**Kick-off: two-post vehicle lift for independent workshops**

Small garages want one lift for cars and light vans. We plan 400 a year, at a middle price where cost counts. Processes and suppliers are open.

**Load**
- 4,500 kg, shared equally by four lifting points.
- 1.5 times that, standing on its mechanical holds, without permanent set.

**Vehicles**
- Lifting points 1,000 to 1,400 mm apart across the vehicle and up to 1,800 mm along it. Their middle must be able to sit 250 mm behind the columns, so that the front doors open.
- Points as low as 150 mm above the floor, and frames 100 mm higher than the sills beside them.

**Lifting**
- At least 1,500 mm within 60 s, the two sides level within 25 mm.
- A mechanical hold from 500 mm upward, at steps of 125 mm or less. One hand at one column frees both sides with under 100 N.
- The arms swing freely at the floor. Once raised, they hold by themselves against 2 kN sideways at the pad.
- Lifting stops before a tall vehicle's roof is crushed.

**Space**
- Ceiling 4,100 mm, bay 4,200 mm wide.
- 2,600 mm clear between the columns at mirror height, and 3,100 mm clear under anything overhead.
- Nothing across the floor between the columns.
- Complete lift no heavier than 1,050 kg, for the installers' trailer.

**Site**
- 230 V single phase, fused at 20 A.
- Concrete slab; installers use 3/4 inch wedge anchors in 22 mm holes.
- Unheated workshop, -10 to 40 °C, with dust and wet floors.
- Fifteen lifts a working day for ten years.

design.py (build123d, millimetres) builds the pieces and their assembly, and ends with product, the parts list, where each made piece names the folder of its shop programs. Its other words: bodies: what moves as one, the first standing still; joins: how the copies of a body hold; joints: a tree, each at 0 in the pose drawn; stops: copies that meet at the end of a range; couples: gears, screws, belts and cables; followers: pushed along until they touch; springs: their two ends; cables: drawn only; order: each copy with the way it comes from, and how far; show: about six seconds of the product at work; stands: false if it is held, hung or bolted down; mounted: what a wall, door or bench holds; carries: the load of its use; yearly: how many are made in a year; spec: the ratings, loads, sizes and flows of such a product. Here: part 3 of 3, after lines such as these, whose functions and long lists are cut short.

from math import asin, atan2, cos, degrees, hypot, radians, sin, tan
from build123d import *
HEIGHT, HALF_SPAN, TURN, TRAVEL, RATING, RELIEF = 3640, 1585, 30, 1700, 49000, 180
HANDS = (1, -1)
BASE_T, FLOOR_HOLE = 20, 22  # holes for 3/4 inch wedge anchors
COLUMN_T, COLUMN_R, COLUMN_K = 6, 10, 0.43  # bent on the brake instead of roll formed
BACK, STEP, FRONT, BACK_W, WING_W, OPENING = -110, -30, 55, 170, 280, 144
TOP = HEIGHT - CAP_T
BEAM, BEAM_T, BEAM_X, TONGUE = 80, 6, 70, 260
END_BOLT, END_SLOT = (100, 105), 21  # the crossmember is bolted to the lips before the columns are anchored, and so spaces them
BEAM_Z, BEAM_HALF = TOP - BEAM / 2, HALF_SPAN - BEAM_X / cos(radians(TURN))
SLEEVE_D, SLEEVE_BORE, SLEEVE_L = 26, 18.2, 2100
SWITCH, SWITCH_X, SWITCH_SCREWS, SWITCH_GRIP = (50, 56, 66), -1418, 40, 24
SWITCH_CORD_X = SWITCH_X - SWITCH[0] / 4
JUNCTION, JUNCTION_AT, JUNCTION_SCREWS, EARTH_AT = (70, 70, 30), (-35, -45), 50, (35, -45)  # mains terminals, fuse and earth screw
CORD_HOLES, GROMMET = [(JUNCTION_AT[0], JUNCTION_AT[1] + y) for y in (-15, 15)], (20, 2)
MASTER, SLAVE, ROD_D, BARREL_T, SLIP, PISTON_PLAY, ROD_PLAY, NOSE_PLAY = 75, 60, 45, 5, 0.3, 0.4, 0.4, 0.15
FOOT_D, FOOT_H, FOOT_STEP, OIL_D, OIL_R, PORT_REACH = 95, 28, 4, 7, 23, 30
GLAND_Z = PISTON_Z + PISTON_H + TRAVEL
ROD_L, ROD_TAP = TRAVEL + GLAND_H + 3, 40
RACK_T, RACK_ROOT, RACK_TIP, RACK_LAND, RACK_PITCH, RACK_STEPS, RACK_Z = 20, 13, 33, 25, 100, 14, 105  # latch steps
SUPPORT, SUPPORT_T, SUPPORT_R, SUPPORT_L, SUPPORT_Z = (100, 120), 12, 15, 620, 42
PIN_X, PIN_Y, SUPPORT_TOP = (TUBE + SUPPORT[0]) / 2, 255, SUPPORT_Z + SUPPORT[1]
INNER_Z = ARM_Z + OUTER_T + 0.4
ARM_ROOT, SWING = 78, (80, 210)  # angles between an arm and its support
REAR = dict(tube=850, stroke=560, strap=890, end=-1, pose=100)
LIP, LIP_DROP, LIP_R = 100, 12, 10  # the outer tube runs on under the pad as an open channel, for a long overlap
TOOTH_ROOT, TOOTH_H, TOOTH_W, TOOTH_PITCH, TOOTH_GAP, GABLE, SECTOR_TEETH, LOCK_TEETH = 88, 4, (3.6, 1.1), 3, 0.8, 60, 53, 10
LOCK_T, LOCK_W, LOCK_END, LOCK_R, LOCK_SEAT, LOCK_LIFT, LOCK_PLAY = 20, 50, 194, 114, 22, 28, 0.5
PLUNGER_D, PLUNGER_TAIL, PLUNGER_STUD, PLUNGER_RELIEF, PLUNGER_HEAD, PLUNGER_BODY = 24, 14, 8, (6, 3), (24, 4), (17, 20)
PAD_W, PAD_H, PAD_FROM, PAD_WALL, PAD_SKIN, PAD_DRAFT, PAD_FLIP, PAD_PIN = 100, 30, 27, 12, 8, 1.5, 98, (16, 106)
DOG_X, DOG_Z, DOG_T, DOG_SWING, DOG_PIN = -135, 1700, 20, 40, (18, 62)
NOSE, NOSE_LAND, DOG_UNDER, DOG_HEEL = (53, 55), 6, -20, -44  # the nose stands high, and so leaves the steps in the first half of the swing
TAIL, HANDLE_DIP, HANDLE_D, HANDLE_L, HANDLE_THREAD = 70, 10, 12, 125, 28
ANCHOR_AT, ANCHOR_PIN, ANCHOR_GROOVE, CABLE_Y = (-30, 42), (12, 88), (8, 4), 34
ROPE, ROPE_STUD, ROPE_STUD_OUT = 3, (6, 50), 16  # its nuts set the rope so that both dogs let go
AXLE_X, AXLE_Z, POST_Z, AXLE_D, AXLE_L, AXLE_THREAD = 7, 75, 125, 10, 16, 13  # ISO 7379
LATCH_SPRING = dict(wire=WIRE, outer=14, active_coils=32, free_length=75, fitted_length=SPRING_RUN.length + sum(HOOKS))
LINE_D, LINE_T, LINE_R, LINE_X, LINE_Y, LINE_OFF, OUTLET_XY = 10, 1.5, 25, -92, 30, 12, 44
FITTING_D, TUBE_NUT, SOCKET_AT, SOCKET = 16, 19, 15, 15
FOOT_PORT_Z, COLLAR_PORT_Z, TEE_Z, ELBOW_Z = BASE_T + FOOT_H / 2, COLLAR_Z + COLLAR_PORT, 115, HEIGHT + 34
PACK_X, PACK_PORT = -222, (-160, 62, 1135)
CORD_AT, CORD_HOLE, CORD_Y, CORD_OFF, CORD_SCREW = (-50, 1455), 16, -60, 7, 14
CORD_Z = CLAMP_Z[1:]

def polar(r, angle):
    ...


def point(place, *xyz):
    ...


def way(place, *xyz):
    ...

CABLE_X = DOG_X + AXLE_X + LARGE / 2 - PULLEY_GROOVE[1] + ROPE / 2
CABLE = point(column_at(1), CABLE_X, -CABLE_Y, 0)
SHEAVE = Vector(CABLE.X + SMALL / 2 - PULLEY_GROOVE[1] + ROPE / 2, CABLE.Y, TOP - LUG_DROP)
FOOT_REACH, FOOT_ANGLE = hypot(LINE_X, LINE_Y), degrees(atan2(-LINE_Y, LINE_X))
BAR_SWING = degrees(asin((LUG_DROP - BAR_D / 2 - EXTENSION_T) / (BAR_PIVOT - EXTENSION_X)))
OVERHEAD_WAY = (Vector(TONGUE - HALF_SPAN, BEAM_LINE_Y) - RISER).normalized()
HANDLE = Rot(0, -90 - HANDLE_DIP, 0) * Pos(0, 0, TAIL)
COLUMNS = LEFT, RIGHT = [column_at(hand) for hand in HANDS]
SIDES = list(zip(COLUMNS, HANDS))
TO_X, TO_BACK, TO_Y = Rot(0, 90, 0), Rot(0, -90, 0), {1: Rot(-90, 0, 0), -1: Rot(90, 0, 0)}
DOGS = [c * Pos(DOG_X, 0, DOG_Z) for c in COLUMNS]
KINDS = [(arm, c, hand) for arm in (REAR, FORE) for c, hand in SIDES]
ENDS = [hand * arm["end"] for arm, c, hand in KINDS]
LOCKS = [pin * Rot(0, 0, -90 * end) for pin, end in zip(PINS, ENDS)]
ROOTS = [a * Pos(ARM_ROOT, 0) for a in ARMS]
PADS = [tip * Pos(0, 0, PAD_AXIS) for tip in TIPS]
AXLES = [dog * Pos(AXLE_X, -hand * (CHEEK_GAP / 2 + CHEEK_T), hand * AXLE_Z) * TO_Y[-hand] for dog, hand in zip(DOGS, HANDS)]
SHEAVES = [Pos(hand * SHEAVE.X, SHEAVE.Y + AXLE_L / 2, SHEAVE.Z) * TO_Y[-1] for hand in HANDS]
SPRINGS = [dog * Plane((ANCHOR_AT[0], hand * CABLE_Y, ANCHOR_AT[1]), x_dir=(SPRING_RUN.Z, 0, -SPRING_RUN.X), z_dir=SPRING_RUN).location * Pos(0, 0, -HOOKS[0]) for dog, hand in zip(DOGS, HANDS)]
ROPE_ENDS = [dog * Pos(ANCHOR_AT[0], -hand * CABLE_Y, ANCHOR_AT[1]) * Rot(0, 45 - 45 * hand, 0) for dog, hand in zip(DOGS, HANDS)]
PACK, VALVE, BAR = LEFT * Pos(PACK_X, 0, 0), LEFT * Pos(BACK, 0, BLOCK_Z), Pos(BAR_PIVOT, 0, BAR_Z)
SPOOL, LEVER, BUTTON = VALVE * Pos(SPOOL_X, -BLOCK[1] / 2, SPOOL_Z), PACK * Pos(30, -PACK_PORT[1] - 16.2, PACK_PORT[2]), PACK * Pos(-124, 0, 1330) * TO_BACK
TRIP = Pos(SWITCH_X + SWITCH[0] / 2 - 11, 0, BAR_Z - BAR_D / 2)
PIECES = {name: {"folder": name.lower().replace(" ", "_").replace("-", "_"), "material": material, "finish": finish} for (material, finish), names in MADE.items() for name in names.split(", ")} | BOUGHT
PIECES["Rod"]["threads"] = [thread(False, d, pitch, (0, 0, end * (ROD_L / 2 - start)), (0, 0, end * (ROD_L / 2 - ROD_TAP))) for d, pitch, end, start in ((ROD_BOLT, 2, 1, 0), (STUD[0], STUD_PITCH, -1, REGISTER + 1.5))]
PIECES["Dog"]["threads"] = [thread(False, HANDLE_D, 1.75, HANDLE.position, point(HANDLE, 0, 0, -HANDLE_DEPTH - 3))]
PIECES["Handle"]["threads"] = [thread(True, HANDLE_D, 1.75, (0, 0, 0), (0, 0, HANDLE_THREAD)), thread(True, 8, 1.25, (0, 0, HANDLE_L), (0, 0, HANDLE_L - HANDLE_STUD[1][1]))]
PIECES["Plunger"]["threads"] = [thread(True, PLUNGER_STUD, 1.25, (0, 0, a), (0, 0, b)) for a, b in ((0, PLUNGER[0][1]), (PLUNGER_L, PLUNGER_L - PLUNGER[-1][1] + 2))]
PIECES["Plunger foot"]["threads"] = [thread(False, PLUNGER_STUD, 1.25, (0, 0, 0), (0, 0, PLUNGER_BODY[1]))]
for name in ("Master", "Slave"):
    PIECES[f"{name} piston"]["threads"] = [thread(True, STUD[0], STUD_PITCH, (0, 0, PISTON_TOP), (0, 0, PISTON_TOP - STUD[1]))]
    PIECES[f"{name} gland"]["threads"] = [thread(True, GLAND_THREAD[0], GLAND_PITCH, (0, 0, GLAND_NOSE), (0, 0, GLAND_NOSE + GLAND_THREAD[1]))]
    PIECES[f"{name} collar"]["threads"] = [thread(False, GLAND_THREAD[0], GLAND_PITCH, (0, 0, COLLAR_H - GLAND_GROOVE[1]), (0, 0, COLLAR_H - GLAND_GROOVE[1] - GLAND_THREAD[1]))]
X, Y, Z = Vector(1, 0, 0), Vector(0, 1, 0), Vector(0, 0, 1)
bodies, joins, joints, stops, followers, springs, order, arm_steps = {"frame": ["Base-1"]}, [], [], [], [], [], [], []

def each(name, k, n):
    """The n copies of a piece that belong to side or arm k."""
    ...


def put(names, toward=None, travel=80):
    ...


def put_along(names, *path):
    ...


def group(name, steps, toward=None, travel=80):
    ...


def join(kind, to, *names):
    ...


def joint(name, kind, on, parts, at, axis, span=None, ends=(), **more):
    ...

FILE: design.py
def clip_steps(place, names):
    return [put(name, way(place * TO_Y[side], -1, 0, 0), 25) for name, side in zip(names, HANDS)]


LIFTS, LATCHES, ARM_NAMES = ("master lift", "slave lift"), ("latch", "slave latch"), ("left rear", "right rear", "left front", "right front")

for k, (c, hand), kind, lift, latch, dog in zip((1, 2), SIDES, ("Master", "Slave"), LIFTS, LATCHES, DOGS):
    ahead, far = way(c, 1, 0, 0), way(c, 0, hand, 0)
    column, cover = [f"{'Power' if hand > 0 else 'Slave'} {piece}-1" for piece in ("column", "cover")]
    foot, barrel, collar, gland, piston, seal, ring, riser = [f"{kind} {piece}-1" for piece in ("foot", "barrel", "collar", "gland", "piston", "seal", "guide ring", "riser")]
    base, rod, tube, support, wing, sill = [f"{piece}-{k}" for piece in ("Base", "Rod", "Carriage tube", "Arm support", "Wing gusset", "Sill")]
    stubs, shims, glides, ribs, cheeks, clamps = each("Glide stub", k, 4), each("Glide shim", k, 4), each("Glide", k, 4), each("Rib", k, 2), each("Cheek", k, 2), each("Line clamp", k, 3)
    on_arms = lambda piece: [f"{piece}-{k}", f"{piece}-{k + 2}"]
    join("weld", column, base, sill, *cheeks, *each("Foot gusset", k, 2))
    join("weld", base, *each("Foot gusset", k, 2))
    join("weld", sill, *cheeks)
    join("weld", foot, barrel, f"Foot ear-{k}")
    join("weld", barrel, collar)
    join("weld", tube, f"Carriage lid-{k}", f"Latch rack-{k}", support, wing, *stubs)
    join("weld", support, wing, *ribs, *on_arms("Pin bush"), *on_arms("Lock guide"))
    join("weld", wing, *ribs)
    join("weld", f"Apron-{k}", support, *ribs)
    join("weld", f"End plate-{k}", "Beam-1", f"Beam cap-{k}")
    join("weld", f"Beam cap-{k}", "Beam-1", f"Lug-{k}")
    join("press", f"Lug-{k}", f"Rope keeper-{k}")
    join("crimp", f"Top elbow-{k}", riser, "Overhead line-1")  # here and below, a crimp is a cutting ring that its nut drives into the tube
    join("clamp", riser, *clamps)
    join("press", piston, seal)  # the seals only lie in their grooves, squeezed
    join("press", gland, f"Rod seal-{k}", f"Wiper-{k}", f"Gland seal-{k}")
    join("snap", piston, ring)
    join("snap", gland, f"Rod guide ring-{k}")
    join("snap", f"Anchor pin-{k}", *each("Anchor clip", k, 2))
    join("snap", f"Latch pin-{k}", *each("Clip", k + 4, 2))
    joint(lift, "slide", "frame", [tube, support, wing, rod, piston, seal, ring, *stubs, *shims, *glides, *ribs, *on_arms("Pin bush"), *on_arms("Lock guide"), *on_arms("Swing stop"), *on_arms("Lock spring"),
                                   *[f"{piece}-{k}" for piece in ("Carriage lid", "Latch rack", "Apron", "Rod bolt")]] + ["Trip lug-1"] * (hand > 0),
          c.position, Z, (0, TRAVEL), ([piston, foot], [piston, gland]), holds_by="load", after={"latch": DOG_SWING})
    joint(latch, "hinge", "frame", [f"Dog-{k}", f"Anchor pin-{k}", f"Rope stud-{k}", *each("Anchor clip", k, 2), *each("Rope nut", k, 2)] + ["Handle-1", "Handle nut-1", "Handle knob-1"] * (hand > 0), dog.position, way(c, 0, -1, 0), (0, DOG_SWING), [[f"Dog-{k}", sill]] * 2)
    joint(f"large pulley {k}", "hinge", "frame", [f"Large pulley-{k}"], AXLES[k - 1].position, far)
    joint(f"small pulley {k}", "hinge", "frame", [f"Small pulley-{k}"], SHEAVES[k - 1].position, Y)
    springs.append({"copy": f"Latch spring-{k}", "from": [latch, SPRINGS[k - 1].position], "to": ["frame", point(SPRINGS[k - 1], 0, 0, LATCH_SPRING["fitted_length"])]})
    order += group(f"column {k}", [put(base), put(column, Z), put(each("Foot gusset", k, 2), -ahead), put(sill, -ahead), put(cheeks, -ahead)] + [put("Pack bracket-1", -ahead)] * (hand > 0), *[Z] * (hand < 0))
    order += group(f"cylinder {k}", [
        put(foot), put(f"Foot ear-{k}", ahead), put(barrel, Z), put(collar, Z),
        *([put("Collar elbow-1", way(c, -1, 1, 0).normalized()), put_along("Outlet line-1", -Z * 10, far * 100)] if hand > 0 else [put("Breather-1", way(c, -1, 1, 0).normalized())]),
        *group(f"rod {k}", [put(piston), put(seal, -Z), put(ring, Z), put(rod, Z)], Z, ROD_L + 100),
        *group(f"gland {k}", [put(gland), put(f"Rod guide ring-{k}", Z), put(f"Rod seal-{k}", Z), put(f"Wiper-{k}", Z), put(f"Gland seal-{k}", -Z)], Z),
        put(f"Fuse elbow-{k}", way(c, LINE_X, -LINE_Y, 0).normalized())], Z, HEIGHT)
    order += [put(f"Foot bolt-{k}", Z)]
    onto = Z * (SOCKET + 1), ahead * -100
    order += [put_along("Feed line-1", *onto), put_along("Tee-1", *onto), put("Bypass line-1", -ahead), put_along(["Valve block-1", "Bypass lever-1"], *onto), put(each("Block screw", 1, 2), -ahead)] * (hand > 0)
    screws = each("Clamp screw", k, 3)  # the lowest clamp is let down behind the cylinder with its screw in it
    order += [{"group": f"clamp {k}", "steps": [put(clamps[0]), put(screws[0], ahead)]}, put_along(f"@clamp {k}", ahead * 8, Z * HEIGHT)]
    order += [put(clamps[1:], ahead, 200), put(screws[1:], ahead, 200), put(riser, Z, HEIGHT)]
    order += [put(each("Cord clip", 1, 2), ahead, 200), put(each("Cord screw", 1, 2), ahead, 200)] * (hand > 0)
    order += group(f"carriage {k}", [
        put(tube), put(f"Carriage lid-{k}", Z), put(f"Latch rack-{k}", -ahead), *[put("Trip lug-1", ahead)] * (hand > 0), put(stubs[::2], far * hand), put(stubs[1::2], far * -hand),
        *group(f"support {k}", [put(support), put(on_arms("Pin bush") + on_arms("Lock guide"), Z, 180)], ahead), put(wing, Z, 200), put(ribs, ahead, 100), put(f"Apron-{k}", ahead, 100),
        *[put(pieces[i::2], far * hand * side) for pieces in (shims, glides) for i, side in enumerate(HANDS)], put(on_arms("Swing stop"), -Z), put(on_arms("Plunger"), Z, 200), put(on_arms("Lock spring"), -Z), put(on_arms("Plunger foot"), -Z),
        *[put(on_arms(piece), Z) for piece in ("Lock rack", "Lock washer", "Lock knob")]], Z, HEIGHT)
    pull = way(ROPE_ENDS[k - 1], 1, 0, 0)
    order += [put(f"Rod bolt-{k}", Z, HEIGHT / 2), put(f"Large pulley-{k}", -ahead)]
    order += group(f"dog {k}", [put(f"Dog-{k}"), put(f"Anchor pin-{k}", far), *clip_steps(dog, each("Anchor clip", k, 2)), put(f"Rope stud-{k}", pull),
                                *[put(nut, pull * side, 40) for nut, side in zip(each("Rope nut", k, 2), HANDS)]], -ahead, 100)
    order += [put(f"Latch pin-{k}", far), *clip_steps(dog, each("Clip", k + 4, 2)), put(f"Shoulder bolt-{k}", -far), put(f"Latch spring-{k}", far), put(f"Shoulder bolt-{k + 4}", far)] + [put("Rope keeper-3", -far)] * (hand < 0)
    order += [put("Handle-1", way(dog * HANDLE, 0, 0, 1)), put("Handle nut-1", way(dog * HANDLE, 0, 0, 1), HANDLE_L)] * (hand > 0)
    order += [put(cover, -ahead, 200), put(each("Cover washer", k, 4), -ahead), put(each("Cover screw", k, 4), -ahead)]

for k, (arm, c, hand), name, end, lock, root, pad in zip((1, 2, 3, 4), KINDS, ARM_NAMES, ENDS, LOCKS, ROOTS, PADS):
    side, out, across = (k - 1) % 2 + 1, way(root, 1, 0, 0), way(root, 0, 1, 0)
    lift, gussets = LIFTS[side - 1], each("Arm gusset", k, 2)
    outer, inner, strap = [f"{'Rear' if arm is REAR else 'Front'} {piece}-{side}" for piece in ("outer arm", "inner arm", "strap")]
    top, bottom, post, pin, flag, stop, seat, stem, high, low = [f"{piece}-{k}" for piece in ("Top plate", "Bottom plate", "Arm post", "Arm pin", "Pin flag", "Arm stop", "Pad seat", "Pad stem", "High pad", "Low pad")]
    join("weld", outer, bottom, post, strap, *gussets)
    join("weld", top, f"Lock sector-{k}")
    join("weld", post, top, *gussets)
    join("weld", pin, flag)
    join("weld", seat, stem)
    join("snap", f"Pad pin-{k}", *each("Clip", k, 2))
    joint(f"{name} swing", "hinge", lift, [outer, strap, top, bottom, post, pin, flag, stop, f"Lock sector-{k}", f"Flag bolt-{k}", *gussets], lock.position, Z * end, [a - arm["pose"] for a in SWING], [[bottom, f"Swing stop-{k}"]] * 2)
    joint(f"{name} reach", "slide", f"{name} swing", [inner], point(root, 0, 0, INNER_Z), out, (0, arm["stroke"]), [[inner, stop]] * 2)
    joint(f"{name} swivel", "hinge", f"{name} reach", [seat, stem, f"Pad pin-{k}", *each("Clip", k, 2)], pad.position, Z, lifts_off=True, after={f"{name} reach": 150})
    joint(f"{name} high pad", "hinge", f"{name} swivel", [high], pad.position, -across, (0, PAD_FLIP), [[high, seat]] * 2)
    joint(f"{name} low pad", "hinge", f"{name} swivel", [low], pad.position, across, (0, PAD_FLIP), [[low, seat]] * 2)
    joint(f"{name} lock", "slide", lift, [f"{piece}-{k}" for piece in ("Plunger", "Plunger foot", "Lock rack", "Lock washer", "Lock knob")], point(lock, LOCK_R, 0, SUPPORT_TOP), Z, (-LOCK_LIFT, SUPPORT_Z - BASE_T - PLUNGER_BODY[1]),
          ([f"Lock rack-{k}", f"Arm support-{side}"], [f"Plunger foot-{k}", f"Arm support-{side}"]))
    followers.append({"joint": f"{name} lock", "between": [f"Plunger foot-{k}", f"Base-{side}"], "toward": -1})
    springs.append({"copy": f"Lock spring-{k}", "from": [f"{name} lock", point(lock, LOCK_R, 0, BASE_T + PLUNGER_HEAD[1])], "to": [lift, point(lock, LOCK_R, 0, SUPPORT_Z)]})
    arm_steps += group(f"arm {k}", [put(outer), put(strap, -Z), put(bottom, -out), put(post, Z), put(top, Z), put(f"Lock sector-{k}", Z), put(gussets, Z), put(inner, out, arm["tube"] + LIP + 10), put(stop, -Z)], out, 200)
    arm_steps += [*group(f"pin {k}", [put(pin), put(flag, Z)], Z, 200), put(f"Flag bolt-{k}", Z)]
    arm_steps += group(f"pad {k}", [put(stem), put(seat, Z), put(high, Z), put(low, Z), put(f"Pad pin-{k}", across, 120), *clip_steps(pad, each("Clip", k, 2))], Z)

join("weld", "Power column-1", "Pack bracket-1")
join("weld", "Beam-1", "Lug-3", "Bar guide-1")
join("weld", "Shut-off bar-1", "Bar extension-1")
join("weld", "Carriage tube-1", "Trip lug-1")
join("weld", "Collar elbow-1", "Master collar-1", "Outlet line-1")
join("press", "Cheek-3", "Rope keeper-3")
join("press", "Shut-off bar-1", "Foam sleeve-1")  # stretched over the bar, which it grips
join("clamp", "Overhead line-1", *each("Line clamp", 4, 2))
for line, fittings in {"Delivery line-1": ("Power pack-1", "Valve block-1"), "Feed line-1": ("Valve block-1", "Fuse elbow-1"), "Bypass line-1": ("Valve block-1", "Tee-1"),
                       "Outlet line-1": ("Tee-1",), "Master riser-1": ("Tee-1",), "Slave riser-1": ("Fuse elbow-2",)}.items():
    join("crimp", line, *fittings)

AHEAD, FAR = way(LEFT, 1, 0, 0), way(LEFT, 0, 1, 0)
TRIP_PARTS = ["Bar extension-1", "Trip bolt-1", *each("Trip nut", 1, 2)]
joint("shut-off bar", "hinge", "frame", ["Shut-off bar-1", "Foam sleeve-1", *TRIP_PARTS], BAR.position, Y, (0, BAR_SWING), (["Shut-off bar-1", "Bar guide-1"], ["Bar extension-1", "Beam-1"]))
joint("shut-off switch", "hinge", "frame", ["Switch lever-1"], TRIP.position, -Y, (0, 20))
joint("bypass", "hinge", "frame", ["Bypass lever-1"], SPOOL.position, FAR, (0, 80), holds_by="hand")  # open only while it is held up
joint("lowering", "hinge", "frame", ["Lowering lever-1"], LEVER.position, AHEAD, (0, 8), holds_by="hand")  # its valve's spring brings it back
joint("up button", "slide", "frame", ["Up button-1"], BUTTON.position, AHEAD, (0, 4))
followers.append({"joint": "shut-off bar", "between": ["Trip bolt-1", "Trip lug-1"], "toward": -1})
followers.append({"joint": "shut-off switch", "between": ["Switch lever-1", "Shut-off bar-1"], "toward": 1})
order += group("crossmember", [
    put("Beam-1"), put("End plate-1", -X), put("End plate-2", X), *[step for k in (1, 2) for step in group(f"cap {k}", [put(f"Beam cap-{k}"), put(f"Lug-{k}", -Z)], Z, 100)], put(["Lug-3", "Bar guide-1"], -Z),
    put(each("Small pulley", 1, 2), -Y), put(["Shoulder bolt-3", "Shoulder bolt-4"], -Y), put(each("Rope keeper", 1, 2), -Y), put("Grommet-3", -Z), put(["Limit switch-1", "Switch lever-1"], -Z), put(each("Switch screw", 1, 2), -Z),
    {"group": "bar", "steps": [put("Shut-off bar-1"), put("Bar extension-1", Z), put("Foam sleeve-1", X, SLEEVE_L + 400)]}, put_along("@bar", X * 60, -Z * 80), put("Bar bolt-1", -Y),
    *group("trip bolt", [put("Trip bolt-1"), put("Trip nut-1", -Z)], Z), put("Trip nut-2", -Z)], Z, 200)
for k, c in zip((1, 2), COLUMNS):
    order += [put_along(bolt, way(c, -42, 0, 0), way(c, 0, -side * END_BOLT[0], -200), way(c, 300, 0, 0)) for bolt, side in zip(each("Beam bolt", k, 2), (1, -1))]
    order += [put_along(each(piece, k, 2), way(c, 22, 0, 0), -Z * 200) for piece in ("Beam washer", "Beam nut")]
order += [{"group": "overhead", "steps": [put("Overhead line-1"), {"put": each("Line clamp", 4, 2), "along": "Overhead line-1"}, *[put(f"Top elbow-{k}", Vector(-hand * OVERHEAD_WAY.X, -OVERHEAD_WAY.Y)) for k, hand in zip((1, 2), HANDS)]]}, put("@overhead", Z, 100), put(each("Clamp screw", 4, 2), Z),
          put(each("Grommet", 1, 2), Z), put("Junction box-1", Z), put(each("Box screw", 1, 2), Z), put("Cord gland-2", FAR, 20), put("Earth lug-1", Z), put("Earth screw-1", Z),
          *arm_steps, put("Cord gland-1", -AHEAD), put(["Power pack-1", "Lowering lever-1", "Up button-1"], -AHEAD, 100),
          put(each("Pack bolt", 1, 4), -AHEAD, 30), put(each("Pack nut", 1, 4), AHEAD, 30), put("Delivery line-1", FAR, 100), put("Handle knob-1", way(DOGS[0] * HANDLE, 0, 0, 1))]


def via(place, at, toward, body="frame"):
    return [body, point(place, *at), way(place, *toward).normalized()]


def round_pulley(centre, r, *angles, sense=1):
    """Points of the release cable on a pulley that lies in the xz plane of centre."""
    return [via(centre, (polar(r, a)[0], 0, polar(r, a)[1]), (polar(1, a + 90 * sense)[0], 0, polar(1, a + 90 * sense)[1])) for a in angles]


WRAP, TOP_WRAP = CABLE_X - DOG_X - AXLE_X, SHEAVE.X - CABLE.X
RELEASE_CABLE = [via(ROPE_ENDS[0], (ROPE_STUD_OUT, 0, 0), (1, 0, 0), "latch"), *round_pulley(DOGS[0] * Pos(AXLE_X, -CABLE_Y, AXLE_Z), WRAP, -90, -45, 0),
                 *round_pulley(Pos(SHEAVE), TOP_WRAP, 180, 135, 90, sense=-1), *round_pulley(Pos(-SHEAVE.X, SHEAVE.Y, SHEAVE.Z), TOP_WRAP, 90, 45, 0, sense=-1),
                 *round_pulley(DOGS[1] * Pos(AXLE_X, CABLE_Y, -AXLE_Z), WRAP, 0, -45, -90, -135, -178, sense=-1), via(ROPE_ENDS[1], (ROPE_STUD_OUT, 0, 0), (-1, 0, 0), "slave latch")]
MOTOR_CORD = [via(PACK, (-105, 0, 1385), (0, 0, 1)), via(PACK, (-105, 0, 1410), (0, 0, 1)), via(PACK, (-20, -25, 1490), (1, -0.2, 0)), via(LEFT, (BACK - 27, *CORD_AT), (1, 0, -0.1)), via(LEFT, (BACK + 8, *CORD_AT), (1, 0, 0.1)),
              *[via(LEFT, (BACK + COLUMN_T + CORD_OFF + off, CORD_Y, z), (0, 0, 1)) for off, z in ((12, CORD_AT[1] + 60), (0, CORD_Z[0]), (0, CORD_Z[1]), (0, TOP - 70))], *[via(LEFT, (*CORD_HOLES[0], z), (0, 0, 1)) for z in (TOP - 5, HEIGHT + 12)]]
SWITCH_CORD = [*[via(LEFT, (*CORD_HOLES[1], z), (0, 0, -1)) for z in (HEIGHT + 12, TOP - 5)], ["frame", (-HALF_SPAN, -15, BEAM_Z), X], ["frame", (SWITCH_X - 60, -5, BEAM_Z), X], ["frame", (SWITCH_CORD_X, 0, TOP - BEAM + 10), -Z], ["frame", (SWITCH_CORD_X, 0, TOP - BEAM - 8), -Z]]
EARTH_WIRE = [via(LEFT, (x, EARTH_AT[1], HEIGHT + z), (1, 0, 0)) for x, z in ((JUNCTION_AT[0] + JUNCTION[0] / 2, 8), (EARTH_AT[0] - 17, 3))]
PUMP_PORT, ROD_ROOM = point(LEFT, *PACK_PORT) + FAR * (SOCKET_AT + 5), point(LEFT, (ROD_D + MASTER) / 4, 0, GLAND_Z - 20)
MASTER_ROOM, SLAVE_ROOM = (point(c, *polar(OIL_R + 4, FOOT_ANGLE), FOOT_PORT_Z) for c in COLUMNS)
TOP_STEP, SLAVE_BAR = DOG_Z + NOSE[1] - RACK_Z, RELIEF * MASTER ** 2 / SLAVE ** 2

product = {
    "name": "Two-post vehicle lift",
    "yearly": 400,
    "pieces": PIECES,
    "bodies": bodies,
    "joins": joins,
    "joints": joints,
    "stops": stops,
    "followers": followers,
    "springs": springs,
    "couples": [{"follows": "slave latch", "drive": "latch", "ratio": 1, "cable": True}],
    # L runs through fuse, limit switch, up button and motor to N. Both cords are 3 x 2.5 with PE; the site's supply enters the box by its gland
    "cables": [{"d": ROPE, "finish": "stainless steel", "through": RELEASE_CABLE}, {"d": 4, "finish": "green plastic", "through": EARTH_WIRE},
               *[{"d": 9.5, "finish": "black rubber", "through": cord} for cord in (MOTOR_CORD, SWITCH_CORD)]],
    "order": order,
    "show": [{"move": {f"{name} {what}": value for name in ARM_NAMES for what, value in (("swing", 4 * TOOTH_PITCH), ("reach", 300), ("high pad", PAD_FLIP))}, "seconds": 1},
             {"move": {"latch": DOG_SWING, "up button": 4}, "seconds": 0.3},
             {"move": dict.fromkeys(LIFTS, TOP_STEP + 30), "seconds": 2.2},
             {"move": {"latch": 0, "up button": 0}, "seconds": 0.3},
             {"move": dict.fromkeys(LIFTS, TOP_STEP), "seconds": 0.4},
             {"move": dict.fromkeys(LIFTS, TRAVEL), "seconds": 0.4},
             {"move": {"latch": DOG_SWING, "lowering": 8}, "seconds": 0.3},
             {"move": dict.fromkeys(LIFTS, 0), "seconds": 1.4},
             {"move": {"latch": 0, "lowering": 0}, "seconds": 0.3}],
    "carries": [{"on": each("High pad", 1, 4), "newtons": RATING}],
    "stands": False,
    "mounted": ["Base-1", "Base-2"],  # by fourteen anchors in the slab, which are not drawn
    "spec": {"volts": 230, "watts": 3000, "size": [3730, None, ELBOW_Z + 20], "grams": 916000,
             "loads": [{"in": "Master barrel-1", "bar": SLAVE_BAR}, {"in": "Slave barrel-1", "bar": SLAVE_BAR}, {"joint": "latch", "newtons": 400}],
             "flows": [{"of": "oil", "bar": RELIEF, "in": PUMP_PORT, "out": MASTER_ROOM, "bore": 6},
                       {"of": "oil", "bar": SLAVE_BAR, "in": ROD_ROOM, "out": SLAVE_ROOM},
                       {"of": "oil", "bar": RELIEF, "in": PUMP_PORT, "out": SLAVE_ROOM, "open": {"bypass": 80}, "shut": {"bypass": 0}, "bore": 4}]},
}
